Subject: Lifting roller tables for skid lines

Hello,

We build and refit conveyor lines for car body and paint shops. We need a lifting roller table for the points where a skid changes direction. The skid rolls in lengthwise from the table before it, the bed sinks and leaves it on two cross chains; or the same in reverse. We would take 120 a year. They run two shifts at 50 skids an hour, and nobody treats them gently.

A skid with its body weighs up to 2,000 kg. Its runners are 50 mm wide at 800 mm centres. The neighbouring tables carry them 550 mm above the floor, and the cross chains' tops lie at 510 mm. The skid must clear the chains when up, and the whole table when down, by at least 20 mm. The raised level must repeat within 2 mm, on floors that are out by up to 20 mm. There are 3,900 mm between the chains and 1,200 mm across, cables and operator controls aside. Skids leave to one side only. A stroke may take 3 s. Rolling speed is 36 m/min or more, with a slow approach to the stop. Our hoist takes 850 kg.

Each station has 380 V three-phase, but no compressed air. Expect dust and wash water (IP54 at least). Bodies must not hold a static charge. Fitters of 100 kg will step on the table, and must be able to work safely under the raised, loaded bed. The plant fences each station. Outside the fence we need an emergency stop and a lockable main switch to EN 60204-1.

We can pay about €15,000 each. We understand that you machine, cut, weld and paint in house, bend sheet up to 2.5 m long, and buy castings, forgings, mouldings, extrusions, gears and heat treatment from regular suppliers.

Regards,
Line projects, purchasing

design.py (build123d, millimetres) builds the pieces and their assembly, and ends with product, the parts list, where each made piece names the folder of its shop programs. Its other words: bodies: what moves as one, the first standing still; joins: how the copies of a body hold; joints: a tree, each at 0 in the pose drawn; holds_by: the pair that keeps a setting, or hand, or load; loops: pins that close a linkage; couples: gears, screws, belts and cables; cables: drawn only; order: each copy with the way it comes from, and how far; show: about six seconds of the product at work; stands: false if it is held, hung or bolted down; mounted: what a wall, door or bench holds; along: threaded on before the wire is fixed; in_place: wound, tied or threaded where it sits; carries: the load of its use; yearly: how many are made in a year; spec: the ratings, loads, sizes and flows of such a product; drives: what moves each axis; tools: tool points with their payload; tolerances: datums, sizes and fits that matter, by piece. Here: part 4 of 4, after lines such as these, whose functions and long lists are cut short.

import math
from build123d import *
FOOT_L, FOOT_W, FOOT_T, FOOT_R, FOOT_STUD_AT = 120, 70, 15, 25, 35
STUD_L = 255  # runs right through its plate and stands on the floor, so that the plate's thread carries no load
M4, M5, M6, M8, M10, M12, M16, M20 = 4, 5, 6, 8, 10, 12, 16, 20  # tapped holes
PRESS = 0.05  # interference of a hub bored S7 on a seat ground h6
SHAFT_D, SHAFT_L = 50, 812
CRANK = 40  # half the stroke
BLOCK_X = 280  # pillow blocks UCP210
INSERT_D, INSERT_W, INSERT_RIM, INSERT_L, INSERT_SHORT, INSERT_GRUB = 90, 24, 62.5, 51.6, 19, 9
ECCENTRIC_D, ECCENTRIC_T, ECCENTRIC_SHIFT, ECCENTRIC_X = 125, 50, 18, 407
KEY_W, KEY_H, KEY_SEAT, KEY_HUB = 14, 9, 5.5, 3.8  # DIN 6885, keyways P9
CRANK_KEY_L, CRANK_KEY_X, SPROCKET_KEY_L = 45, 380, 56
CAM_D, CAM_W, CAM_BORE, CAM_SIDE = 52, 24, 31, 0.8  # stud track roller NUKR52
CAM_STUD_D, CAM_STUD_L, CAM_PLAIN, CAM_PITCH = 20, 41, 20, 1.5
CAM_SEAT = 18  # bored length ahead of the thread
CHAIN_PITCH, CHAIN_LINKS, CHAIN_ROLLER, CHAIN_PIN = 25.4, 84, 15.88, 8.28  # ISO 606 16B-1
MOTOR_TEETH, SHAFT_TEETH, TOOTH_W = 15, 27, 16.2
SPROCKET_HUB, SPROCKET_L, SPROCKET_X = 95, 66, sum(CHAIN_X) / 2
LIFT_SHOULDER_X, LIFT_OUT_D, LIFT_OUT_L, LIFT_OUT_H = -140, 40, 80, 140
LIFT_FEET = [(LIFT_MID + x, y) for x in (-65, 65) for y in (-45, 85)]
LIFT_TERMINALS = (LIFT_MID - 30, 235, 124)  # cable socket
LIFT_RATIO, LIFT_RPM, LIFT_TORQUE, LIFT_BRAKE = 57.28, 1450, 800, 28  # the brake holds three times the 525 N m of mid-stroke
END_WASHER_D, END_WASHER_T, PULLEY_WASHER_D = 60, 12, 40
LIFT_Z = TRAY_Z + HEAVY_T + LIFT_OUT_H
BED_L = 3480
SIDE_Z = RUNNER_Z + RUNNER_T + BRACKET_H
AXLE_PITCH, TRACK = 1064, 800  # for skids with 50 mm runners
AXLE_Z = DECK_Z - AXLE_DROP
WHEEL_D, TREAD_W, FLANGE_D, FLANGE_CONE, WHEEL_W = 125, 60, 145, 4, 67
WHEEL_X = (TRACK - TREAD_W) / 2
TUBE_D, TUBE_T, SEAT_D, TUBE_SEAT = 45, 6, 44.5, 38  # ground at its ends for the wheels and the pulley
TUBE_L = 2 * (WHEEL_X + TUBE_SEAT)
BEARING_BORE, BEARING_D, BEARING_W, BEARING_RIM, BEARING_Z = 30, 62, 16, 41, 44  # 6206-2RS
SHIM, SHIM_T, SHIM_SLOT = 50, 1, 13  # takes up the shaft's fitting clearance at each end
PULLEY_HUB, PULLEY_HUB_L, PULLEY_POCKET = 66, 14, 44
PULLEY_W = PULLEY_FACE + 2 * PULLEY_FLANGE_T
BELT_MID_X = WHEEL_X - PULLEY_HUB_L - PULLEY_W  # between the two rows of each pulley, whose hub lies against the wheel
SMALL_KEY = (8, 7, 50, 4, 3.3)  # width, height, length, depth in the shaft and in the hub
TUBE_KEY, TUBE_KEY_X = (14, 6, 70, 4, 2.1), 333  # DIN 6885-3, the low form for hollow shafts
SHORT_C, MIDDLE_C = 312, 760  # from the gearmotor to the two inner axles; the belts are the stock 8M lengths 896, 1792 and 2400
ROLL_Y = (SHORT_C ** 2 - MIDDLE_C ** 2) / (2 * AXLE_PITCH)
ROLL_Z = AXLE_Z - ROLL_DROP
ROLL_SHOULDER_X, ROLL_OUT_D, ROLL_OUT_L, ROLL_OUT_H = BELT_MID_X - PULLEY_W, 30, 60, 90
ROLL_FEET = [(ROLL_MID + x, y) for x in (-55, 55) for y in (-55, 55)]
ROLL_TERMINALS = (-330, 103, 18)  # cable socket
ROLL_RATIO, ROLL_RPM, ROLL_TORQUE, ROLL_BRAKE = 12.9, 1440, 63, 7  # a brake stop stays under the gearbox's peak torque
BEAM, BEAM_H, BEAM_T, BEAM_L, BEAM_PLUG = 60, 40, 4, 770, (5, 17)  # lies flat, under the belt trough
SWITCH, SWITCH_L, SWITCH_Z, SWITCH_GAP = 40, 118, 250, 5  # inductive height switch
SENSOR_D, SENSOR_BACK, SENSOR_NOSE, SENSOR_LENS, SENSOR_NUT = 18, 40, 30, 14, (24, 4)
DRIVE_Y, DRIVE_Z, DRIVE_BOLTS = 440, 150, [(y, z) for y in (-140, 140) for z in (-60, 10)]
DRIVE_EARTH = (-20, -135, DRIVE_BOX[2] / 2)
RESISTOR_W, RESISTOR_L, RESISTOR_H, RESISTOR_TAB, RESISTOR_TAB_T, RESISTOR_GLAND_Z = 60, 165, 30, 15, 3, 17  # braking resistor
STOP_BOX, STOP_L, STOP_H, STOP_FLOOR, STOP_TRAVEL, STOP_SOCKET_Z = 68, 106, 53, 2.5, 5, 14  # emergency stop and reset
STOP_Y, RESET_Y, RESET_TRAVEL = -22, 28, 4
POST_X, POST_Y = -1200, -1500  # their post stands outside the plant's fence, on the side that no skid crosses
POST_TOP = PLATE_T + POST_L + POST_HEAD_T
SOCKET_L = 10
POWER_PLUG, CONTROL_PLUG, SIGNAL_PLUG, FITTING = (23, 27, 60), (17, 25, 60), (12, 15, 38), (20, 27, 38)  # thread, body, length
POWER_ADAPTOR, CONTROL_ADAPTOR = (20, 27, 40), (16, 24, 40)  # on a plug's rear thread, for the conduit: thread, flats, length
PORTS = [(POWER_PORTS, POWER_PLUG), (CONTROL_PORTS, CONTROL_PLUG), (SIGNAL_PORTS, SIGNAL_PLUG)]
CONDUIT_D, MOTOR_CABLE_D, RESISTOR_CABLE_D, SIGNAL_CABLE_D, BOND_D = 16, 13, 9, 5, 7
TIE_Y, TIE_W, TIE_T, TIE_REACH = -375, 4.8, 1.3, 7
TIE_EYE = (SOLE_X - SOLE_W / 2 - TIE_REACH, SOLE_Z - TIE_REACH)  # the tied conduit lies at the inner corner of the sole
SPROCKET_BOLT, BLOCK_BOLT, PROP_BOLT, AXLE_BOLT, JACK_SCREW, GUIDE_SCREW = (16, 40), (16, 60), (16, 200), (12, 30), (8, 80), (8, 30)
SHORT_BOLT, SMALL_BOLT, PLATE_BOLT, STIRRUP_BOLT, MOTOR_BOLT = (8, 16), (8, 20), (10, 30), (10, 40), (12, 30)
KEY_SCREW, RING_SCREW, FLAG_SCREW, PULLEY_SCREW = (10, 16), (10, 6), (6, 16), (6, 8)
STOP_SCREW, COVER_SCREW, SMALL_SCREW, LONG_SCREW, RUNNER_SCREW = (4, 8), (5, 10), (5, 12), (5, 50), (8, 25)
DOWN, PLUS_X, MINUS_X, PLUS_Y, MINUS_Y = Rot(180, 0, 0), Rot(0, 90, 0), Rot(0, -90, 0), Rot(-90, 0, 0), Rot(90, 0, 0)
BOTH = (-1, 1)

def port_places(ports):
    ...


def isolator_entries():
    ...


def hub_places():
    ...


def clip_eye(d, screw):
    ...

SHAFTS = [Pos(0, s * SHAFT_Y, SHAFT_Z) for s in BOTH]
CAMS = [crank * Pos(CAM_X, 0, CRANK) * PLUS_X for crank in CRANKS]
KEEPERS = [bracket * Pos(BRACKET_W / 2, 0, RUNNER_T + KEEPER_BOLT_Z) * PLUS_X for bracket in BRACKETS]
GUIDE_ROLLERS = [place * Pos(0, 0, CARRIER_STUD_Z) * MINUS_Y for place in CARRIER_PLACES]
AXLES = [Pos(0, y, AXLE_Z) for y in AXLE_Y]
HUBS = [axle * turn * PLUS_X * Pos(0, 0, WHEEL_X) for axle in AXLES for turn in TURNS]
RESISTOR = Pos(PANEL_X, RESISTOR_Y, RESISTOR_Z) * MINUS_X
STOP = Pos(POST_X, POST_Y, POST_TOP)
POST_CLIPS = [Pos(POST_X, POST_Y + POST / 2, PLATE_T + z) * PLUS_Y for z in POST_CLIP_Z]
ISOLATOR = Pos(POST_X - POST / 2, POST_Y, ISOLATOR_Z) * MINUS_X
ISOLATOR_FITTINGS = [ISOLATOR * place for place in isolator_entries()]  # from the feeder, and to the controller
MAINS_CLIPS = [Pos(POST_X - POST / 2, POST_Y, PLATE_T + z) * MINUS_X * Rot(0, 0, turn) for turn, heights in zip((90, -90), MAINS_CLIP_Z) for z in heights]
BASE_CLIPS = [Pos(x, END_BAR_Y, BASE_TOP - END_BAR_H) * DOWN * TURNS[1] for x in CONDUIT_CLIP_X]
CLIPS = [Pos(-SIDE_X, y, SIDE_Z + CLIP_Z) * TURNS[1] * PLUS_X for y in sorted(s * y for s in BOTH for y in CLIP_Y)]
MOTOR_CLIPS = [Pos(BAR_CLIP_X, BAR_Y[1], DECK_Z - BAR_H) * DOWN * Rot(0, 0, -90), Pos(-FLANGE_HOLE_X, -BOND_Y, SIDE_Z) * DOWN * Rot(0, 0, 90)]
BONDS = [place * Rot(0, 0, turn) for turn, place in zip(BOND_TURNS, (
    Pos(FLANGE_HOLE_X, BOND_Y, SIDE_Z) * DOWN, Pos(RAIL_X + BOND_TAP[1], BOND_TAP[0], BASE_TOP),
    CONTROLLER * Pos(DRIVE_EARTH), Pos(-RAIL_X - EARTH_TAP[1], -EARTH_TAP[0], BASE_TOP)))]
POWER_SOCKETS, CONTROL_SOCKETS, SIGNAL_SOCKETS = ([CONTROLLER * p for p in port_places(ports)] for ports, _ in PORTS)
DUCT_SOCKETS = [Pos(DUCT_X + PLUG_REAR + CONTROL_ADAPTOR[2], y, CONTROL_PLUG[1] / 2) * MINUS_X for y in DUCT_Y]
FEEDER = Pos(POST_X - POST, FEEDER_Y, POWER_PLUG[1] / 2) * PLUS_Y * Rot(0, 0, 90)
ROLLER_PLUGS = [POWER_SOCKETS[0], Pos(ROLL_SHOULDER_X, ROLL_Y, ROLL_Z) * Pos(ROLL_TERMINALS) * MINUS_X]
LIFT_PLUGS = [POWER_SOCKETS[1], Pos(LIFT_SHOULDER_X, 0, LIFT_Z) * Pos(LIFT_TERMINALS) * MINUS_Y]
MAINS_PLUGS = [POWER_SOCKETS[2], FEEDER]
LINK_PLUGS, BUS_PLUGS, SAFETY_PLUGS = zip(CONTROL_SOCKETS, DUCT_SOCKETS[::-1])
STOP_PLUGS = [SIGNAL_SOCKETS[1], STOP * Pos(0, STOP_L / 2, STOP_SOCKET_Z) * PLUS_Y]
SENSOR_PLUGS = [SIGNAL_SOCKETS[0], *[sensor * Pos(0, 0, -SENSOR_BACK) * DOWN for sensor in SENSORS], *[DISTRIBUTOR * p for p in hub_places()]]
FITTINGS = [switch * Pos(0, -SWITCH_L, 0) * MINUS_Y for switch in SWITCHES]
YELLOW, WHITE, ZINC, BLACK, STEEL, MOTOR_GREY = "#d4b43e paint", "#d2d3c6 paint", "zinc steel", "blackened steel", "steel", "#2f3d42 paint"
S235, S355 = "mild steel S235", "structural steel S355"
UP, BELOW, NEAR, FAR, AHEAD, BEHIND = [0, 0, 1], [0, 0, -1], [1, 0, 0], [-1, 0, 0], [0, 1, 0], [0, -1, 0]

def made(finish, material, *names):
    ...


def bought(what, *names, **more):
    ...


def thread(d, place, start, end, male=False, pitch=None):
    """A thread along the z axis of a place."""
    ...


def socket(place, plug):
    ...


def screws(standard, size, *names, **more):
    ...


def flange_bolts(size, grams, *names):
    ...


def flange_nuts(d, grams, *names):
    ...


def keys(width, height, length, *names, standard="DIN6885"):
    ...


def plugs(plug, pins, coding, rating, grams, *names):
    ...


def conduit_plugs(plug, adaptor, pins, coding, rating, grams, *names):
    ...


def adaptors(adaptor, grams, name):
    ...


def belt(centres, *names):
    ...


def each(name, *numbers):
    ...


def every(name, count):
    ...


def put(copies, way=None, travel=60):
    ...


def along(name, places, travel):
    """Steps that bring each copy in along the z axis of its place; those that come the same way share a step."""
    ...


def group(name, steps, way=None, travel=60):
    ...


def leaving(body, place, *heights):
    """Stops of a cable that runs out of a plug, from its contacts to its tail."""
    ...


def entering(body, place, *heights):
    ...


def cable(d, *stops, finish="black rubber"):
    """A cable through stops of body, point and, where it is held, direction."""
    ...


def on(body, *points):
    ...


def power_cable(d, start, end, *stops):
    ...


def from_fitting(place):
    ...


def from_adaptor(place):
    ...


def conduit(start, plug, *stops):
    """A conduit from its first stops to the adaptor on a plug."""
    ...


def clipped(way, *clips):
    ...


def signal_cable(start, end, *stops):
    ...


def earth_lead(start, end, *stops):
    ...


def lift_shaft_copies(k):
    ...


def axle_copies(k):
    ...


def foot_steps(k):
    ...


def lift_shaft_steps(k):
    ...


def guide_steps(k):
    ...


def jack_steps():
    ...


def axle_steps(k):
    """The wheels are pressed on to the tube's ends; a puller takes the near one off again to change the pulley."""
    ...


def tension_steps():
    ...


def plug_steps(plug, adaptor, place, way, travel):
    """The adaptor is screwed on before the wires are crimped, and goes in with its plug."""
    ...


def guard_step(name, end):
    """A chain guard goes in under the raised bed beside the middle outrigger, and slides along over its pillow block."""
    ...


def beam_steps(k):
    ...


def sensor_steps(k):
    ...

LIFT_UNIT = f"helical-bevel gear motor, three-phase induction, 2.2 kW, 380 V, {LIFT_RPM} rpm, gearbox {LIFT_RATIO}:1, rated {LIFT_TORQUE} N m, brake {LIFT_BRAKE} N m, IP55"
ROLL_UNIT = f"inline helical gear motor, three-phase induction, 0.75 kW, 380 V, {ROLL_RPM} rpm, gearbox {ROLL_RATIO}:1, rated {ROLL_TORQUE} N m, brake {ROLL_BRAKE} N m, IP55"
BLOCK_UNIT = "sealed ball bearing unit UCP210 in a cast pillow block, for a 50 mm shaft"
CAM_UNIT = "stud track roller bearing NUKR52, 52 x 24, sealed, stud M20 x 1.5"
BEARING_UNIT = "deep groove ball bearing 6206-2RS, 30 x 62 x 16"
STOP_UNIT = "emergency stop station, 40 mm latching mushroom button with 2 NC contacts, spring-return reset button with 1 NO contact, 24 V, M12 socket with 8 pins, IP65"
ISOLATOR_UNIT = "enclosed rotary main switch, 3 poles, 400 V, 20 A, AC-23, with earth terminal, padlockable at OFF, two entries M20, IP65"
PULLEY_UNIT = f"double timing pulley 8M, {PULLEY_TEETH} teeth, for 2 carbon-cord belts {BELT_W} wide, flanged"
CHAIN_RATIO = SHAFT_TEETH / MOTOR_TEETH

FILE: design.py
BED_COUNTS = {
    "Side frame right": 2, "Side frame left": 2, "Splice plate": 2, "End member": 2, "Seam member": 2, "Cradle bar": 2, "Rail block": 4, "Runner rail": 4,
    "Runner screw": 8, "Stirrup": 4, "Stirrup bolt": 8, "Keeper plate": 4, "Keeper bolt": 8, "Guide beam": 2, "Beam end plate": 4, "Guide bar": 2, "Beam bolt": 8,
    "Beam nut": 8, "Wheel bearing inner ring": 8, "Axle shaft": 4, "Axle spacer": 8, "Axle bolt, thread lock": 8, "Cradle plate": 1, "Cradle bolt": 4,
    "Cradle post": 4, "Cover bearer": 2, "Short cover bearer": 4, "Roller gearmotor": 1, "Roller gearmotor bolt": 4, "Short belt": 1, "Middle belt": 1,
    "Long belt": 2, "Middle cover": 2, "End cover": 2, "Cover screw, thread lock": 16, "Sensor rail": 2, "Sensor rail bolt": 4, "Sensor rail nut": 4, "Skid switch": 3,
    "Skid switch nut": 6, "Sensor bracket": 3, "Sensor bracket screw": 6, "Sensor bracket nut": 6, "Sensor distributor": 1, "Distributor screw": 2, "Distributor nut": 2,
    "Sensor cable clip": 4, "Clip screw, thread lock": 4, "Motor cable clip": 2, "Motor clip bolt": 2, "Motor clip nut": 1, "Earth terminal": 1, "Earth bolt": 1, "Earth nut": 1,
    "Belt trough": 2, "Trough end": 2, "Belt guard": 1, "Belt guard bolt": 4, "Beam plug": 4, "Axle washer": 8, "Flange doubler": 4, "Cam rib": 4,
    "Axle ledge": 8, "Axle slider": 8, "Axle shim": 8, "Tension lug": 8, "Tension screw": 8, "Tension lock nut": 8,
}
SIDES = (("Side frame left-1", "Side frame right-2"), ("Side frame right-1", "Side frame left-2"))  # near and far half, at the entry end and at the other
S7 = [PRESS - 0.059, PRESS - 0.034]  # ISO 286, 30 to 50 mm, from the bore as drawn
FLOOR = CONDUIT_D / 2 + 1
MOTOR_EYES = [(place * clip_eye(MOTOR_CABLE_D, M8)).position for place in MOTOR_CLIPS]

product = {
    "name": "Eccentric-lift power roller bed for car-body skids",
    "yearly": 120,
    "pieces": {
        **made(WHITE, S355, "Base rail", "Inner cross member", "End outrigger", "Middle outrigger", "Roller carrier"),
        **made(WHITE, S235, "End cross member", "Middle cross member", "Rail sole", "Outrigger stiffener", "Stud pad", "Motor tray", "Bearing pad", "Guide plate", "Guide lug",
               "Switch bracket", "Controller bracket"),
        **made(YELLOW, S355, "Trough end"),
        **made(YELLOW, S235, "Side frame right", "Side frame left", "Splice plate", "End member", "Seam member", "Cradle bar", "Cradle post", "Cradle plate", "Rail block", "Stirrup",
               "Keeper plate", "Guide beam", "Beam end plate", "Sensor rail", "Sensor bracket", "Belt trough", "Cover bearer", "Short cover bearer", "Axle ledge",
               "Flange doubler", "Cam rib", "Stop post foot", "Stop post", "Stop post head"),
        "Tension lug": {"folder": "guide_lug", "material": S235, "finish": YELLOW},
        "Foot plate": {"folder": "foot_plate", "material": S235, "finish": WHITE, "threads": [thread(20, Pos(), 0, FOOT_T)]},
        **made(ZINC, S235, "Switch flag", "Sprocket washer", "Pulley washer", "Stud collar", "Eccentric spacer", "Axle slider"),
        **made(ZINC, "galvanised steel DX51D", "Middle cover", "End cover", "Belt guard", "Chain screen", "Narrow chain guard", "Wide chain guard"),
        **made(BLACK, "steel C45", "Eccentric"),
        **made(BLACK, "alloy steel 42CrMo4", "Runner rail"),
        **made(STEEL, "steel C45", "Lift shaft"),
        **made(STEEL, "hardened shaft steel", "Axle shaft"),
        **made(STEEL, S355, "Wheel", "Roller tube"),
        **made(STEEL, S235, "Guide bar", "Axle spacer"),
        **bought(LIFT_UNIT, "Lift gearmotor", material="cast iron", finish=MOTOR_GREY, grams=62000,
                 threads=[*[thread(12, Pos(x, y, -LIFT_OUT_H), 0, 26) for x, y in LIFT_FEET], socket(Pos(LIFT_TERMINALS) * MINUS_Y, POWER_PLUG)]),
        **bought(LIFT_UNIT, "Lift output shaft", material="steel", finish=STEEL, grams=3400, threads=[thread(16, Pos(0, 0, LIFT_OUT_L), 0, -40)]),
        **bought(ROLL_UNIT, "Roller gearmotor", material="cast iron", finish=MOTOR_GREY, grams=24000,
                 threads=[*[thread(8, Pos(x, y, -ROLL_OUT_H), 0, 18) for x, y in ROLL_FEET], socket(Pos(ROLL_TERMINALS) * MINUS_X, POWER_PLUG)]),
        **bought(ROLL_UNIT, "Roller output shaft", material="steel", finish=STEEL, grams=1400, threads=[thread(10, Pos(0, 0, ROLL_OUT_L), 0, -25)]),
        **bought(f"double sprocket for two chains 16B-1, {MOTOR_TEETH} teeth, hardened, bore {LIFT_OUT_D} H7 with keyway", "Drive sprocket", material="steel C45", finish=BLACK, grams=4200),
        **bought(f"sprocket 16B-1, {SHAFT_TEETH} teeth, hardened, bore {SHAFT_D} H7 with timed keyway", "Lift sprocket", material="steel C45", finish=BLACK, grams=6300,
                 threads=[thread(10, Pos(0, 0, SPROCKET_L / 2) * PLUS_X, SHAFT_D / 2 + KEY_HUB, SPROCKET_HUB / 2)]),
        **bought(f"roller chain 16B-1, simplex, {CHAIN_LINKS} pitches with connecting link", "Lift chain", material="steel", finish=BLACK, grams=5800),
        **bought(BLOCK_UNIT, "Pillow block", material="cast iron", finish="#1f3d2b paint", grams=2450),
        **bought(BLOCK_UNIT, "Pillow block ring", material="bearing steel", finish=STEEL, grams=350,
                 threads=[thread(10, Pos(0, 0, INSERT_L - INSERT_SHORT - INSERT_GRUB) * MINUS_X, SHAFT_D / 2, INSERT_RIM / 2)]),
        **bought(CAM_UNIT, "Cam roller stud, thread lock", "Guide roller stud", material="bearing steel", finish=STEEL, grams=250,
                 threads=[thread(CAM_STUD_D, Pos(), -CAM_PLAIN, -CAM_STUD_L, True, CAM_PITCH)]),
        **bought(CAM_UNIT, "Cam roller", "Guide roller", material="bearing steel", finish=STEEL, grams=230),
        **bought(BEARING_UNIT, "Wheel bearing outer ring", material="bearing steel", finish=STEEL, grams=130),
        **bought(BEARING_UNIT, "Wheel bearing inner ring", material="bearing steel", finish=STEEL, grams=70),
        **bought("bore circlip DIN 472 62 x 2, groove 65 x 2.15", "Circlip", material="spring steel", finish=BLACK, grams=11, flexible=True),
        **bought(f"{PULLEY_UNIT}, bore {SEAT_D} H7 with keyway {TUBE_KEY[0]} P9 for a low key DIN 6885-3", "Axle pulley", material="steel", finish=BLACK, grams=2580,
                 threads=[thread(6, Pos(0, 0, 2 * PULLEY_W + PULLEY_HUB_L / 2) * PLUS_X, SEAT_D / 2 + TUBE_KEY[4], PULLEY_HUB / 2)]),
        **bought(f"{PULLEY_UNIT}, bore {ROLL_OUT_D} H7 with keyway {SMALL_KEY[0]} P9", "Motor pulley", material="steel", finish=BLACK, grams=2800),
        **belt(SHORT_C, "Short belt"), **belt(MIDDLE_C, "Middle belt"), **belt(AXLE_PITCH, "Long belt"),
        **keys(KEY_W, KEY_H, CRANK_KEY_L, "Eccentric key"), **keys(KEY_W, KEY_H, SPROCKET_KEY_L, "Sprocket key"), **keys(*TUBE_KEY[:3], "Pulley key", standard="DIN6885-3"),
        **bought("field drive controller 380 V 16 A, inverters 2.2 kW and 0.75 kW on one DC link with brake chopper, two brake outputs, safe torque off, "
                 "24 V 2.5 A supply, reset input, fuses, each socket coded for its own plug, IP65", "Drive controller", material="aluminium", finish="dark grey paint", grams=7500,
                 threads=[*[thread(8, Pos(0, y, z) * MINUS_X, 0, 20) for y, z in DRIVE_BOLTS], thread(8, Pos(DRIVE_EARTH) * DOWN, 0, 20),
                          *[socket(place, plug) for ports, plug in PORTS for place in port_places(ports)]]),
        **bought("braking resistor 150 ohm, 200 W, 4 kW for 3 s, aluminium case with thermal switch and lead, IP65", "Braking resistor", material="aluminium", finish="aluminium", grams=520),
        **bought(STOP_UNIT, "Emergency stop box", material="ABS", finish="yellow plastic", grams=200, threads=[socket(Pos(0, STOP_L / 2, STOP_SOCKET_Z) * PLUS_Y, SIGNAL_PLUG)]),
        **bought(STOP_UNIT, "Emergency stop button", material="PA6", finish="red plastic", grams=25),
        **bought(STOP_UNIT, "Reset button", material="PA6", finish="blue plastic", grams=5),
        **bought(ISOLATOR_UNIT, "Isolator", material="PC", finish="grey plastic", grams=320,
                 threads=[thread(FITTING[0], place, 0, -SOCKET_L - 2, pitch=1.5) for place in isolator_entries()]),
        **bought(ISOLATOR_UNIT, "Isolator handle", material="PA6", finish="red plastic", grams=25),
        **bought("inductive proximity switch 40 x 40 x 118, 15 mm range, 24 V PNP, IP67", "Height switch", material="PBT-GF30", finish="#1c5a3c plastic", grams=240,
                 threads=[thread(FITTING[0], Pos(0, -SWITCH_L, 0) * PLUS_Y, 0, 12, pitch=1.5)]),
        **bought("photoelectric switch M18 x 1, radial optics, background suppression set from 30 to 150 mm, 24 V PNP, M12 socket, IP67", "Skid switch", material="brass", finish="nickel", grams=60,
                 threads=[thread(SENSOR_D, Pos(), -SENSOR_BACK, SENSOR_NOSE, True, 1), socket(Pos(0, 0, -SENSOR_BACK) * DOWN, SIGNAL_PLUG)]),
        **bought("thin panel nut M18x1, hexagon 24, 4 thick, brass", "Skid switch nut", material="brass", finish="nickel", grams=8, threads=[thread(SENSOR_D, Pos(), 0, SENSOR_NUT[1], pitch=1)]),
        **bought("passive sensor distributor, three M12 inputs and one M12 trunk, 24 V 2 A, IP67", "Sensor distributor", material="PBT-GF30", finish="dark grey plastic", grams=130,
                 threads=[socket(place, SIGNAL_PLUG) for place in hub_places()]),
        **bought(f"ribbed plug for tube {BEAM} x {BEAM_H} x 3-5", "Beam plug", material="polyethylene", finish="black plastic", grams=16),
        **bought("straight conduit fitting M20 x 1.5 for 16 mm conduit, with strain relief, IP66", "Conduit fitting", material="PA6", finish="#b3241c plastic", grams=16,
                 threads=[thread(FITTING[0], Pos(), 0, -SOCKET_L, True, 1.5)]),
        # 380 V and 24 V plugs differ in size, and no two leads of a size share a coding, but for the skid switches
        **conduit_plugs(POWER_PLUG, POWER_ADAPTOR, 6, 1, "630 V, 28 A", 110, "Mains plug"), **plugs(POWER_PLUG, 8, 2, "630 V, 28 A", 110, "Lift motor plug"),
        **plugs(POWER_PLUG, 8, 3, "630 V, 28 A", 110, "Roller motor plug"), **plugs(POWER_PLUG, 6, 4, "850 V DC, 28 A", 110, "Resistor plug"),
        **{name: piece for coding, (lead, pins) in enumerate((("Bus", 8), ("Safety", 12), ("High switch", 4), ("Low switch", 4), ("Bus link", 8)), 1)
           for name, piece in conduit_plugs(CONTROL_PLUG, CONTROL_ADAPTOR, pins, coding, "60 V, 3.6 A", 70, f"{lead} plug").items()},
        **adaptors(POWER_ADAPTOR, 16, "Mains conduit adaptor"), **adaptors(CONTROL_ADAPTOR, 12, "Conduit adaptor"),
        **plugs(SIGNAL_PLUG, 5, "A", "60 V, 4 A", 14, "Signal plug"), **plugs(SIGNAL_PLUG, 8, "A", "30 V, 2 A", 14, "Stop plug"),
        **bought(f"slotted machinery shim {SHIM} x {SHIM} x {SHIM_T}, slot {SHIM_SLOT}, chosen to fit from a set of 0.1 to 2", "Axle shim", material="stainless steel 304", finish=STEEL, grams=16),
        **bought("steel cable clip for 5 mm cable, screw M5", "Sensor cable clip", material="steel", finish=ZINC, grams=4),
        **bought("steel cable clip for 13 mm cable, screw M8", "Motor cable clip", material="steel", finish=ZINC, grams=14),
        **bought(f"steel cable clip for {CONDUIT_D} mm conduit, screw M5", "Conduit clip", material="steel", finish=ZINC, grams=9),
        **bought("crimped copper cable lug for 16 mm2, hole M8", "Earth terminal", material="copper", finish="tin", grams=8),
        **bought("cable tie 4.8 x 370, nylon, 220 N", "Cable tie", material="PA6", finish="black plastic", grams=2, flexible=True),
        **flange_bolts(SHORT_BOLT, 14, "Switch bracket bolt", "Controller bracket bolt", "Earth bolt", "Motor clip bolt", "Belt guard bolt", "Chain guard bolt"),
        **flange_bolts(SMALL_BOLT, 15, "Carrier bolt", "Roller gearmotor bolt", "Sensor rail bolt", "Controller bolt"),
        **flange_bolts(PLATE_BOLT, 33, "Pulley bolt, thread lock", "Guide plate bolt", "Keeper bolt", "Beam bolt"),
        **flange_bolts(STIRRUP_BOLT, 38, "Stirrup bolt"), **flange_bolts(MOTOR_BOLT, 48, "Lift gearmotor bolt", "Cradle bolt"),
        **flange_nuts(5, 2, "Height switch nut", "Sensor bracket nut", "Distributor nut"),
        **flange_nuts(8, 7, "Sensor rail nut", "Earth nut", "Motor clip nut"), **flange_nuts(10, 13, "Beam nut"),
        **flange_nuts(16, 46, "Pillow block nut", "Service prop nut"), **flange_nuts(20, 88, "Levelling nut", "Foot lock nut"),
        # A skid's whole pass with a brake stop gives the stud's thread a tensile range of 86 MPa; plain rod endures 89, and a thread rolled after hardening 107 (VDI 2230)
        **bought(f"fully threaded stud M20 x {STUD_L}, class 8.8, thread rolled after hardening, zinc plated", "Foot stud, thread lock", material="steel, class 8.8", finish=ZINC, grams=530,
                 threads=[thread(20, Pos(), 0, -STUD_L, True)]),
        **bought("countersunk socket screw M{} x {}, class 10.9, ISO 10642".format(*SPROCKET_BOLT), "Sprocket bolt, thread lock", material="steel, class 10.9", finish=BLACK, grams=75,
                 threads=[thread(16, Pos(), -END_WASHER_T, -SPROCKET_BOLT[1], True)]),
        **screws("ISO4017", BLOCK_BOLT, "Pillow block bolt"), **bought("ISO7089 M12", "Axle washer"),
        **screws("ISO4017", PROP_BOLT, "Service prop"), **screws("ISO4017", AXLE_BOLT, "Axle bolt, thread lock"), **screws("ISO4017", JACK_SCREW, "Jack screw"),
        **screws("ISO4017", GUIDE_SCREW, "Guide adjusting screw", "Tension screw"), **bought("ISO4035 M8", "Jack lock nut", "Guide lock nut", "Tension lock nut"),
        **bought("ISO4032 M20x1.5", "Guide roller nut"), **bought("ISO7089 M16", "Pillow block washer"), **bought("ISO7089 M20", "Cam roller washer"),
        **screws("ISO4026", KEY_SCREW, "Sprocket set screw, thread lock", "Eccentric set screw, thread lock"), **screws("ISO4026", RING_SCREW, "Ring set screw"),
        **screws("ISO4026", FLAG_SCREW, "Flag set screw, thread lock"), **screws("ISO4026", PULLEY_SCREW, "Pulley set screw, thread lock"), **screws("ISO10642", RUNNER_SCREW, "Runner screw"),
        **screws("ISO7380", COVER_SCREW, "Cover screw, thread lock", "Clip screw, thread lock", "Chain guard screw, thread lock", "Resistor screw, thread lock", finish=ZINC),
        **screws("ISO7380", SMALL_SCREW, "Sensor bracket screw", "Isolator screw, nylon patch"),
        **screws("ISO7380", STOP_SCREW, "Stop box screw"), **screws("ISO4762", LONG_SCREW, "Height switch screw", "Distributor screw"),
    },
    "bodies": {
        "base": ["Base rail-1"],
        "bed": [copy for name, count in BED_COUNTS.items() for copy in every(name, count)] + ["Roller motor plug-2"] + each("Signal plug", *range(2, 9)),
        "lift motor shaft": ["Lift output shaft-1", "Drive sprocket-1", "Sprocket washer-1", "Sprocket bolt, thread lock-1"],
        **{f"crankshaft {k}": lift_shaft_copies(k) for k in (1, 2)},
        **{f"cam roller {k}": [f"Cam roller-{k}"] for k in range(1, 5)},
        **{f"guide roller {k}": [f"Guide roller-{k}"] for k in range(1, 7)},
        "stop button": ["Emergency stop button-1"],
        "reset button": ["Reset button-1"],
        "isolator handle": ["Isolator handle-1"],
        "roller motor shaft": ["Roller output shaft-1", "Motor pulley-1", "Pulley washer-1", "Pulley bolt, thread lock-1"],
        **{f"roller {k}": axle_copies(k) for k in range(1, 5)},
    },
    "joins": [  # all welds are MAG; their beads aren't drawn
        *[[a, b, "weld"] for a in every("Base rail", 2) for b in (*every("End cross member", 2), *every("Inner cross member", 2), "Middle cross member-1", "Motor tray-1")],
        ["Middle cross member-1", "Motor tray-1", "weld"],
        *[[f"Rail sole-{k}", other, "weld"] for k in (1, 2) for other in (f"Base rail-{k}", *every("End cross member", 2))],
        *[[f"End cross member-{(k + 1) // 2}", f"{name}-{k}", "weld"] for k in range(1, 5) for name in ("End outrigger", "Bearing pad")],
        *[[f"Base rail-{k}", other, "weld"] for k in (1, 2) for other in (f"Middle outrigger-{k}", f"Outrigger stiffener-{k + 4}")],
        *[[f"{name}-{k}", outrigger, "weld"] for k, outrigger in enumerate(every("End outrigger", 4) + every("Middle outrigger", 2), 1) for name in ("Outrigger stiffener", "Stud pad")],
        *[[f"Outrigger stiffener-{k}", f"Stud pad-{k}", "weld"] for k in range(1, 7)],
        *[[f"Base rail-{2 - k % 2}", f"Bearing pad-{k}", "weld"] for k in range(1, 5)],
        *[[f"Guide plate-{(k + 2) // 3}", f"Guide lug-{k}", "weld"] for k in range(1, 7)],
        *[["Stop post-1", plate, "weld"] for plate in ("Stop post foot-1", "Stop post head-1")],
        *[["Stop post head-1", nut, "rests"] for nut in every("Service prop nut", 4)],  # parked: each prop hangs by its nut
        *[[f"Side frame right-{k}", f"Side frame left-{k}", "weld"] for k in (1, 2)],
        *[[f"Splice plate-{k}", f"Side frame {hand}-{k}", "weld"] for k in (1, 2) for hand in ("right", "left")],
        *[[side, f"{name}-{k}", "weld"] for k, sides in enumerate(SIDES, 1) for side in sides for name in ("End member", "Seam member")],
        *[[side, bar, "weld"] for bar in (*every("Cradle bar", 2), "Cover bearer-1") for side in SIDES[0]],
        *[[side, bar, "weld"] for bar in every("Cover bearer", 2) for side in SIDES[1]],
        *[[f"Short cover bearer-{k}", other, "weld"] for k in range(1, 5) for other in (SIDES[k > 2][1], f"Belt trough-{(k + 1) // 2}")],
        *[[f"Cradle bar-{(k + 1) // 2}", f"Cradle post-{k}", "weld"] for k in range(1, 5)],
        *[[SIDES[k > 4][1 - k % 2], f"{name}-{k}", "weld"] for k in range(1, 9) for name in ("Axle ledge", "Tension lug")],
        *[[side, f"{name}-{k}", "weld"] for k, side in enumerate(SIDES[0] + SIDES[1], 1) for name in ("Rail block", "Flange doubler", "Cam rib")],
        *[[f"Flange doubler-{k}", other, "weld"] for k in range(1, 5) for other in (f"Cam rib-{k}", f"Seam member-{(k + 1) // 2}")],
        *[[f"Guide beam-{k}", other, "weld"] for k in (1, 2) for other in (f"Guide bar-{k}", *each("Beam end plate", 2 * k - 1, 2 * k))],
        *[[f"Belt trough-{k}", f"{name}-{k}", "weld"] for k in (1, 2) for name in ("Seam member", "End member", "Trough end")],
        *[[f"Guide beam-{(k + 1) // 2}", f"Beam plug-{k}", "press"] for k in range(1, 5)],
        *[[f"Roller tube-{(k + 1) // 2}", f"Wheel-{k}", "press"] for k in range(1, 9)],
        *[[f"Lift shaft-{(k + 1) // 2}", f"Eccentric-{k}", "press"] for k in range(1, 5)],  # shrunk on at 220 C
        ["Cable tie-1", "Base rail-1", "tie"],
    ],
    "joints": [
        {"name": "lift drive", "type": "hinge", "on": "base", "moves": "lift motor shaft", "at": [SPROCKET_X, 0, LIFT_Z], "axis": NEAR},
        *[{"name": f"crank {k}", "type": "hinge", "on": "base", "moves": f"crankshaft {k}", "at": tuple(shaft.position), "axis": NEAR} for k, shaft in enumerate(SHAFTS, 1)],
        {"name": "lift", "type": "slide", "on": "base", "moves": "bed", "at": [0, 0, SIDE_Z], "axis": UP, "range": [-2 * CRANK, 0]},  # from dead centre to dead centre
        *[{"name": f"cam {k}", "type": "hinge", "on": f"crankshaft {(k + 1) // 2}", "moves": f"cam roller {k}", "at": tuple(place.position), "axis": NEAR} for k, place in enumerate(CAMS, 1)],
        *[{"name": f"guide {k}", "type": "hinge", "on": "base", "moves": f"guide roller {k}", "at": tuple(place.position), "axis": tuple(Plane(place).z_dir)}
          for k, place in enumerate(GUIDE_ROLLERS, 1)],
        {"name": "roller drive", "type": "hinge", "on": "bed", "moves": "roller motor shaft", "at": [BELT_MID_X, ROLL_Y, ROLL_Z], "axis": FAR},
        *[{"name": f"axle {k}", "type": "hinge", "on": "bed", "moves": f"roller {k}", "at": tuple(axle.position), "axis": FAR} for k, axle in enumerate(AXLES, 1)],
        {"name": "emergency stop", "type": "slide", "on": "base", "moves": "stop button", "at": tuple((STOP * Pos(0, STOP_Y)).position), "axis": BELOW, "range": [0, STOP_TRAVEL],
         "holds_by": ["Emergency stop button-1", "Emergency stop box-1"]},
        {"name": "reset", "type": "slide", "on": "base", "moves": "reset button", "at": tuple((STOP * Pos(0, RESET_Y)).position), "axis": BELOW, "range": [0, RESET_TRAVEL],
         "holds_by": ["Reset button-1", "Emergency stop box-1"]},
        {"name": "isolator", "type": "hinge", "on": "base", "moves": "isolator handle", "at": tuple(ISOLATOR.position), "axis": FAR, "range": [0, 90],
         "holds_by": ["Isolator handle-1", "Isolator-1"]},
    ],
    "couples": [
        *[{"follows": f"crank {k}", "drive": "lift drive", "between": [f"Lift sprocket-{k}", "Drive sprocket-1"], "belt": f"Lift chain-{k}", "ratio": 1 / CHAIN_RATIO} for k in (1, 2)],
        *[{"follows": f"guide {k}", "drive": "lift", "between": [f"Guide roller-{k}", f"Guide bar-{(k + 2) // 3}"], "friction": True} for k in range(1, 7)],
        {"follows": "axle 2", "drive": "roller drive", "between": ["Axle pulley-2", "Motor pulley-1"], "belt": "Short belt-1"},
        {"follows": "axle 3", "drive": "roller drive", "between": ["Axle pulley-3", "Motor pulley-1"], "belt": "Middle belt-1"},
        {"follows": "axle 1", "drive": "axle 2", "between": ["Axle pulley-1", "Axle pulley-2"], "belt": "Long belt-1"},
        {"follows": "axle 4", "drive": "axle 3", "between": ["Axle pulley-4", "Axle pulley-3"], "belt": "Long belt-2"},
    ],
    "loops": [{"between": ["bed", "cam roller 1"], "type": "slot", "at": tuple((CAMS[0] * Pos(0, 0, CAM_W / 2)).position), "axis": NEAR, "along": AHEAD}],

    "drives": [
        {"joint": "lift drive", "by": ["Lift gearmotor-1", "Lift output shaft-1"], "rated": LIFT_TORQUE, "peak": 1.5 * LIFT_TORQUE, "speed": round(6 * LIFT_RPM / LIFT_RATIO), "brake": True},
        {"joint": "roller drive", "by": ["Roller gearmotor-1", "Roller output shaft-1"], "rated": ROLL_TORQUE, "peak": 1.5 * ROLL_TORQUE, "speed": round(6 * ROLL_RPM / ROLL_RATIO), "brake": True},
    ],
    "tools": [{"on": "Cover bearer-1", "at": [0, 0, AXLE_Z + WHEEL_D / 2], "payload_kg": 2000}],
    "carries": [{"on": every("Wheel", 8), "newtons": 19600}],
    # Supply: 380 V three-phase with earth, 16 A, from the plant's feeder to the isolator on the post, and on to the controller's fuses; the controller makes 24 V, 2.5 A for its inputs.
    # Lift motor (4.9 A, 7.4 A peak) and its brake: inverter 1 and brake output 1, by the 13 mm hybrid cable over the chain guard.
    # Roller motor (1.9 A, 2.9 A peak) and its brake: inverter 2 and brake output 2, by the 13 mm hybrid cable that hangs in a loop for the stroke.
    # Braking resistor: the DC link's chopper (760 V, 5.1 A), by a 9 mm lead; it takes 1.9 kJ at up to 1.4 kW from each loaded lowering and 0.5 kJ
    # from each stop, 40 W at 60 skids an hour. Its thermal switch, in the same lead, stops the controller.
    # Skid present, slow and stop switches: inputs 1 to 3, by 5 mm leads to the distributor and one trunk that hangs in a loop.
    # The first two see the skid's runner; the third is set to a shorter range, and sees only a stop plate on the skid's side.
    # High and low switches: inputs of the line's PLC, each by its own conduit; the PLC commands the controller through the bus conduit, and the link goes on to the next table.
    # The fitter's emergency stop, on its post: two channels by a 5 mm lead, in series with the plant's own stops, which come by the safety conduit,
    # to safe torque off; this cuts both inverters and drops both brakes. The reset button beside it: the controller's reset input, by the same lead.
    # Earth: the mains earth goes from the controller's earth screw to the base by a 16 mm2 lead, and on to the bed by a bond of that size.
    # The first seven cables are flexible conduits, drawn solid; their wires, which go on through the adaptors to the plugs' contacts, aren't drawn
    "cables": [
        conduit(from_fitting(FITTINGS[0]), DUCT_SOCKETS[0], *on("base", (231, -1098, 240), (286, -1133, 200), (355, -1092, 168), (428, -1048, 176), (486, -1050, 143), (504, -1058, 82), (522, -1088, 34))),
        conduit(from_fitting(FITTINGS[1]), DUCT_SOCKETS[1], *on("base", (214, -490, 215), (207, -430, 148), (TIE_EYE[0], TIE_Y, TIE_EYE[1]), (236, -320, 96), (275, -270, 86),
                                                                (346, -230, 62), (424, -215, 25), (490, -200, FLOOR))),
        *[conduit(from_adaptor(ends[0]), ends[1], *on("base", *across), *clipped(AHEAD, clip), *on("base", *down)) for ends, clip, across, down in zip(
            (LINK_PLUGS, BUS_PLUGS, SAFETY_PLUGS), BASE_CLIPS,
            (((-315, 812, 100), (30, 816, 100)), ((-298, 788, 100), (50, 792, 100)), ((-280, 764, 100), (70, 768, 100))),
            (((166, 1110, 75), (162, 1250, 38), (160, 1400, 12), (220, 1550, FLOOR), (340, 1560, FLOOR), (450, 1490, FLOOR)),
             ((196, 1070, 72), (195, 1195, 40), (185, 1380, 15), (238, 1523, FLOOR), (335, 1530, FLOOR), (430, 1440, FLOOR)),
             ((227, 1060, 66), (218, 1165, 40), (208, 1350, 20), (255, 1495, FLOOR), (335, 1495, FLOOR), (460, 1320, FLOOR))))],
        conduit(from_fitting(ISOLATOR_FITTINGS[0]), MAINS_PLUGS[1], *clipped(BELOW, *MAINS_CLIPS[:2]), *on("base", (POST_X - 33, POST_Y - 65, 60))),
        conduit(from_fitting(ISOLATOR_FITTINGS[1]), MAINS_PLUGS[0], *clipped(BELOW, *MAINS_CLIPS[2:]), *on("base", (POST_X - 30, POST_Y + 65, 50)),
                ("base", (POST_X - 30, POST_Y + 200, FLOOR), AHEAD), ("base", (-740, -190, FLOOR), AHEAD), *on("base", (-650, 20, 25), (-500, 95, 75))),
        power_cable(MOTOR_CABLE_D, ("base", LIFT_PLUGS[1]), ("base", LIFT_PLUGS[0]), *on("base", (-118, 124, 394), (-205, 112, 386), (-278, 116, 374), (-335, 130, 320), (-356, 152, 245))),
        power_cable(MOTOR_CABLE_D, ("bed", ROLLER_PLUGS[1]), ("base", ROLLER_PLUGS[0]), ("bed", (-175, -130, 477)), ("bed", MOTOR_EYES[0], FAR),
                    *on("bed", (-305, -146, 481), (-335, -162, 438), (-362, -177, 392)), ("bed", MOTOR_EYES[1], FAR), ("bed", (-500, -172, 368)),
                    *on("base", (-570, -100, 275), (-530, 0, 262), (-450, 105, 215))),
        cable(RESISTOR_CABLE_D, *leaving("base", RESISTOR * Pos(0, 0, RESISTOR_GLAND_Z) * MINUS_Y, RESISTOR_L / 2 - RESISTOR_TAB, RESISTOR_L / 2),
              ("base", (-377, 42, 96), FAR), ("base", (-417, 85, 98), AHEAD), *entering("base", POWER_SOCKETS[3], SOCKET_L, POWER_PLUG[2])),
        signal_cable(("base", STOP_PLUGS[1]), ("base", STOP_PLUGS[0]), ("base", (POST_X - 4, POST_Y + 120, POST_TOP - 25), BELOW),
                     *[("base", (place * clip_eye(SIGNAL_CABLE_D, M5)).position, BELOW) for place in POST_CLIPS],
                     *on("base", (POST_X - 8, POST_Y + 70, 50)), ("base", (POST_X, POST_Y + 200, 3), AHEAD), ("base", (-700, -200, 3), AHEAD), *on("base", (-610, 0, 60), (-480, 140, 130))),
        signal_cable(("bed", SENSOR_PLUGS[1]), ("bed", SENSOR_PLUGS[4]), *on("bed", (-490, -1180, 490), (-462, -1050, 492), (-458, -900, 510)),
                     *[("bed", (place * clip_eye(SIGNAL_CABLE_D, M5)).position, AHEAD) for place in CLIPS], *on("bed", (-462, 870, 495))),
        signal_cable(("bed", SENSOR_PLUGS[2]), ("bed", SENSOR_PLUGS[7])),
        signal_cable(("bed", SENSOR_PLUGS[3]), ("bed", SENSOR_PLUGS[6]), *on("bed", (-490, 1295, 492), (-487, 1200, 482))),
        signal_cable(("bed", SENSOR_PLUGS[5]), ("base", SENSOR_PLUGS[0]), *on("bed", (-535, 890, 425)), *on("base", (-550, 790, 205), (-480, 688, 192))),
        earth_lead(("bed", BONDS[0]), ("base", BONDS[1]), ("bed", (350, 248, 346)), ("base", (225, 340, 278))),
        earth_lead(("base", BONDS[2]), ("base", BONDS[3]), ("base", (-312, 130, 226))),
    ],
    # Base, guide plates, guide beams and bed frame are welded in jigs and painted before anything is screwed to them; here it is all one run
    "order": [
        *[step for k in range(1, 7) for step in foot_steps(k)],
        *group("base weldment", [
            put("Base rail-1"), put([*every("Inner cross member", 2), "Motor tray-1"], FAR, 20), put("Middle cross member-1", BELOW, 80), put("Base rail-2", FAR, 20),
            put(every("End cross member", 2), UP, 90), put(every("End outrigger", 4), UP, 90), put("Middle outrigger-1", NEAR, 80), put("Middle outrigger-2", FAR, 80),
            put(every("Outrigger stiffener", 6), BELOW, 70), put(every("Stud pad", 6), BELOW, 70), put(every("Rail sole", 2), BELOW, 70),
            put(every("Bearing pad", 4), UP, 20)], UP, 150),
        put(every("Foot lock nut", 6), UP, 70),
        *group("lift drive", [
            put(["Lift gearmotor-1", "Lift output shaft-1"]), put("Drive sprocket-1", FAR, 90), put("Sprocket washer-1", FAR, 10), put("Sprocket bolt, thread lock-1", FAR, 45),
            put("Lift motor plug-2", BEHIND, 12)], UP, 150),
        put(every("Lift gearmotor bolt", 4), BELOW, 35),
        put("Chain screen-1", UP, 20), put(every("Chain guard bolt", 4), UP, 20),
        *lift_shaft_steps(1), *lift_shaft_steps(2),
        put(every("Pillow block washer", 8), UP, 10), put(every("Pillow block bolt", 8), UP, 65), put(every("Pillow block nut", 8), BELOW, 25),
        *[{"put": [chain], "in_place": "wound"} for chain in every("Lift chain", 2)],  # laid round its sprockets, and closed by its connecting link
        *jack_steps(),
        *guide_steps(1), *guide_steps(2),
        put(every("Guide plate bolt", 8), UP, 35),
        put(every("Switch bracket", 2), UP, 20), put(every("Switch bracket bolt", 4), UP, 25),
        put(every("Height switch", 2), UP, 80), put(every("Height switch screw", 4), NEAR, 55), put(every("Height switch nut", 4), FAR, 10),
        *along("Conduit fitting", FITTINGS, 15), put(each("Conduit clip", 5, 6, 7), BELOW, 20), put(each("Clip screw, thread lock", 11, 12, 13), BELOW, 15),
        *group("control panel", [
            put("Controller bracket-1"), put("Drive controller-1", FAR, 20), put(every("Controller bolt", 4), NEAR, 25),
            put("Braking resistor-1", FAR, 20), put(every("Resistor screw, thread lock", 2), FAR, 15)], FAR, 100),
        put(every("Controller bracket bolt", 2), UP, 25), put(each("Earth terminal", 2, 3, 4), UP, 20), put(each("Earth bolt", 2, 3, 4), UP, 25),
        *group("stop post", [
            put("Stop post foot-1"), put("Stop post-1", UP, 20), put("Stop post head-1", UP, 20),
            put(["Emergency stop box-1", "Emergency stop button-1", "Reset button-1"], UP, 20), put(every("Stop box screw", 2), UP, 65),
            put(["Isolator-1", "Isolator handle-1"], FAR, 20), put(every("Isolator screw, nylon patch", 2), FAR, 85), put(each("Conduit fitting", 3, 4), BELOW, 15),
            put(every("Conduit clip", 4), FAR, 20), put(each("Clip screw, thread lock", 7, 8, 9, 10), FAR, 15),
            put(each("Sensor cable clip", 5, 6), AHEAD, 20), put(each("Clip screw, thread lock", 5, 6), AHEAD, 15)], UP),
        *[step for k in range(1, 5) for step in group(f"prop {k}", [put(f"Service prop-{k}"), put(f"Service prop nut-{k}", BELOW, 205)], UP, 200)],
        *group("bed", [
            put("Side frame right-1"), put("Side frame left-1", BEHIND, 20), put("Splice plate-1", FAR, 20), put(each("Flange doubler", 1, 3), FAR, 50), put(each("Cam rib", 1, 3), FAR, 50),
            put([*every("Seam member", 2), *every("Cradle bar", 2), *every("Cover bearer", 2)], FAR, 20), put(every("Cradle post", 4), BELOW, 20),
            *[step for k in (1, 2) for step in group(f"trough {k}", [put(f"Belt trough-{k}"), put(f"Trough end-{k}", BELOW, 20)], UP, 170)],
            put("End member-1", BEHIND), put("End member-2", AHEAD), put(every("Short cover bearer", 4), FAR, 20),
            *group("far side", [put("Side frame right-2"), put("Side frame left-2", AHEAD, 20), put("Splice plate-2", NEAR, 20),
                                put(each("Flange doubler", 2, 4), NEAR, 50), put(each("Cam rib", 2, 4), NEAR, 50)], FAR, 80),
            put(every("Rail block", 4), BELOW, 20), put([*every("Axle ledge", 8), *every("Tension lug", 8)], UP, 80),
            put(every("Runner rail", 4), BELOW, 20), put(every("Runner screw", 8), BELOW, 30),
            *beam_steps(1), *beam_steps(2), put(every("Beam bolt", 8), BELOW, 35), put(every("Beam nut", 8), UP, 20),
            *group("roller drive", [
                put(["Roller gearmotor-1", "Roller output shaft-1"]), put("Cradle plate-1", BELOW, 20), put(every("Roller gearmotor bolt", 4), BELOW, 25),
                put("Motor pulley-1", NEAR), put("Pulley washer-1", NEAR, 30), put("Pulley bolt, thread lock-1", NEAR, 50), put("Roller motor plug-2", FAR, 12)], BELOW, 200),
            put(every("Cradle bolt", 4), BELOW, 35),
            *[step for k in range(1, 5) for step in axle_steps(k)],
            # The belts are endless: they are slipped over the wheels before the axles are lowered in
            *[{"put": [name], "in_place": "wound"} for name in ("Short belt-1", "Middle belt-1", *every("Long belt", 2))],
            put(every("Axle shim", 8), UP, 70), *tension_steps(), *along("Axle washer", HUBS, 10), *along("Axle bolt, thread lock", HUBS, 35),
            put("Belt guard-1", BELOW, 220), put(every("Belt guard bolt", 4), BELOW, 20),
            put(every("Sensor rail", 2), FAR, 80), put(every("Sensor rail bolt", 4), FAR, 25), put(every("Sensor rail nut", 4), NEAR, 20),
            *[step for k in (1, 2, 3) for step in sensor_steps(k)], put(every("Sensor bracket screw", 6), BELOW, 15), put(every("Sensor bracket nut", 6), UP, 10),
            put("Sensor distributor-1", FAR, 60), put(every("Distributor screw", 2), UP, 55), put(every("Distributor nut", 2), BELOW, 10),
            put(every("Sensor cable clip", 4), FAR, 30), put(every("Clip screw, thread lock", 4), FAR, 15),
            put(every("Motor cable clip", 2), BELOW, 20), put(every("Motor clip bolt", 2), BELOW, 25), put("Motor clip nut-1", UP, 20),
            put("Earth terminal-1", BELOW, 20), put("Earth bolt-1", BELOW, 25), put("Earth nut-1", UP, 20)], UP, 350),
        put(each("Stirrup", 1, 3), NEAR), put(each("Stirrup", 2, 4), FAR),
        *[{"put": each("Stirrup bolt", k, k + 1, k + 4, k + 5), "path": [[0, 0, -45], [out, 0, 0]]} for k, out in ((1, 120), (3, -120))],
        *along("Keeper plate", KEEPERS, 20), *along("Keeper bolt", [place for place in KEEPERS for _ in BOTH], 35),
        guard_step("Narrow chain guard-1", -1), guard_step("Wide chain guard-1", 1), put(every("Chain guard screw, thread lock", 4), FAR, 15),
        put([f"{lead} plug-1" for lead in ("Roller motor", "Lift motor", "Resistor", "Stop")], BEHIND, 12),
        put("Stop plug-2", AHEAD, 12), *along("Signal plug", SENSOR_PLUGS, 12),
        *plug_steps("Mains plug-1", "Mains conduit adaptor-1", MAINS_PLUGS[0], BEHIND, 12), *plug_steps("Mains plug-2", "Mains conduit adaptor-2", FEEDER, UP, 40),
        *[step for k, lead in enumerate(("Bus link", "Bus", "Safety")) for step in plug_steps(f"{lead} plug-1", f"Conduit adaptor-{k + 1}", CONTROL_SOCKETS[k], AHEAD, 12)],
        *[step for k, plug in enumerate(("High switch plug-1", "Low switch plug-1", "Safety plug-2", "Bus plug-2", "Bus link plug-2"))
          for step in plug_steps(plug, f"Conduit adaptor-{k + 4}", DUCT_SOCKETS[k], UP, 40)],
        {"put": ["Cable tie-1"], "in_place": "tied"},
        put([*every("Middle cover", 2), *every("End cover", 2)], UP), put(every("Cover screw, thread lock", 16), UP, 15),
    ],
    "show": [
        {"move": {"roller drive": 720}, "seconds": 1.1, "steady": True},
        {"move": {"lift drive": 180 * CHAIN_RATIO}, "seconds": 2.2, "steady": True},  # sets it down on the cross chains
        {"move": {"lift drive": 360 * CHAIN_RATIO}, "seconds": 2.2, "steady": True},  # lifts the next one
        {"move": {"roller drive": 0}, "seconds": 1.1, "steady": True},  # and rolls it out
    ],
    "tolerances": {
        "Wheel": {"general": "ISO 2768-mK", "datums": [[0, WHEEL_D / 2 - 5, 0], [0, WHEEL_D / 2, TREAD_W / 2]],
                  "features": [{"at": [BEARING_D / 2, 0, BEARING_Z + BEARING_W / 2], "size": [-0.03, 0], "position": 0.05, "ra": 1.6},  # M7, a light press: the outer ring turns
                               {"at": [(SEAT_D - PRESS) / 2, 0, TUBE_SEAT / 2], "size": S7, "position": 0.05, "ra": 1.6}]},
        "Roller tube": {"general": "ISO 2768-mK", "datums": [[TUBE_L / 2, 0, SEAT_D / 2 - 3], [WHEEL_X + TUBE_SEAT / 2, SEAT_D / 2, 0]],
                        "features": [{"at": [s * (WHEEL_X + TUBE_SEAT / 2), SEAT_D / 2, 0], "size": "h6", "position": 0.05, "ra": 0.8} for s in BOTH]},
        "Lift shaft": {"general": "ISO 2768-mK", "datums": [[SHAFT_L / 2, 0, -SHAFT_D / 4], [BLOCK_X, SHAFT_D / 2, 0]],
                       "features": [{"at": [CRANK_KEY_X, SHAFT_D / 2, 0], "size": "h6", "ra": 0.8}]},  # ground bar, over its whole length
        "Eccentric": {"general": "ISO 2768-mK", "datums": [[0, SHAFT_D - 10, 0], [0, (SHAFT_D - PRESS) / 2, -ECCENTRIC_T / 2]],
                      "features": [{"at": [0, (SHAFT_D - PRESS) / 2, -ECCENTRIC_T / 2], "size": S7}, {"at": [-CRANK, CAM_STUD_D / 2, -CAM_SEAT / 2], "size": "H7", "position": 0.1}]},
    },
    "stands": False,
    "mounted": [*every("Foot plate", 6), "Stop post foot-1"],  # by M12 floor anchors that the plant sets; the anchors aren't drawn
    "spec": {
        "size": [BED_L, None, None],
        "grams": 650000,
        "volts": 380,
        "watts": 2950,
    },
}
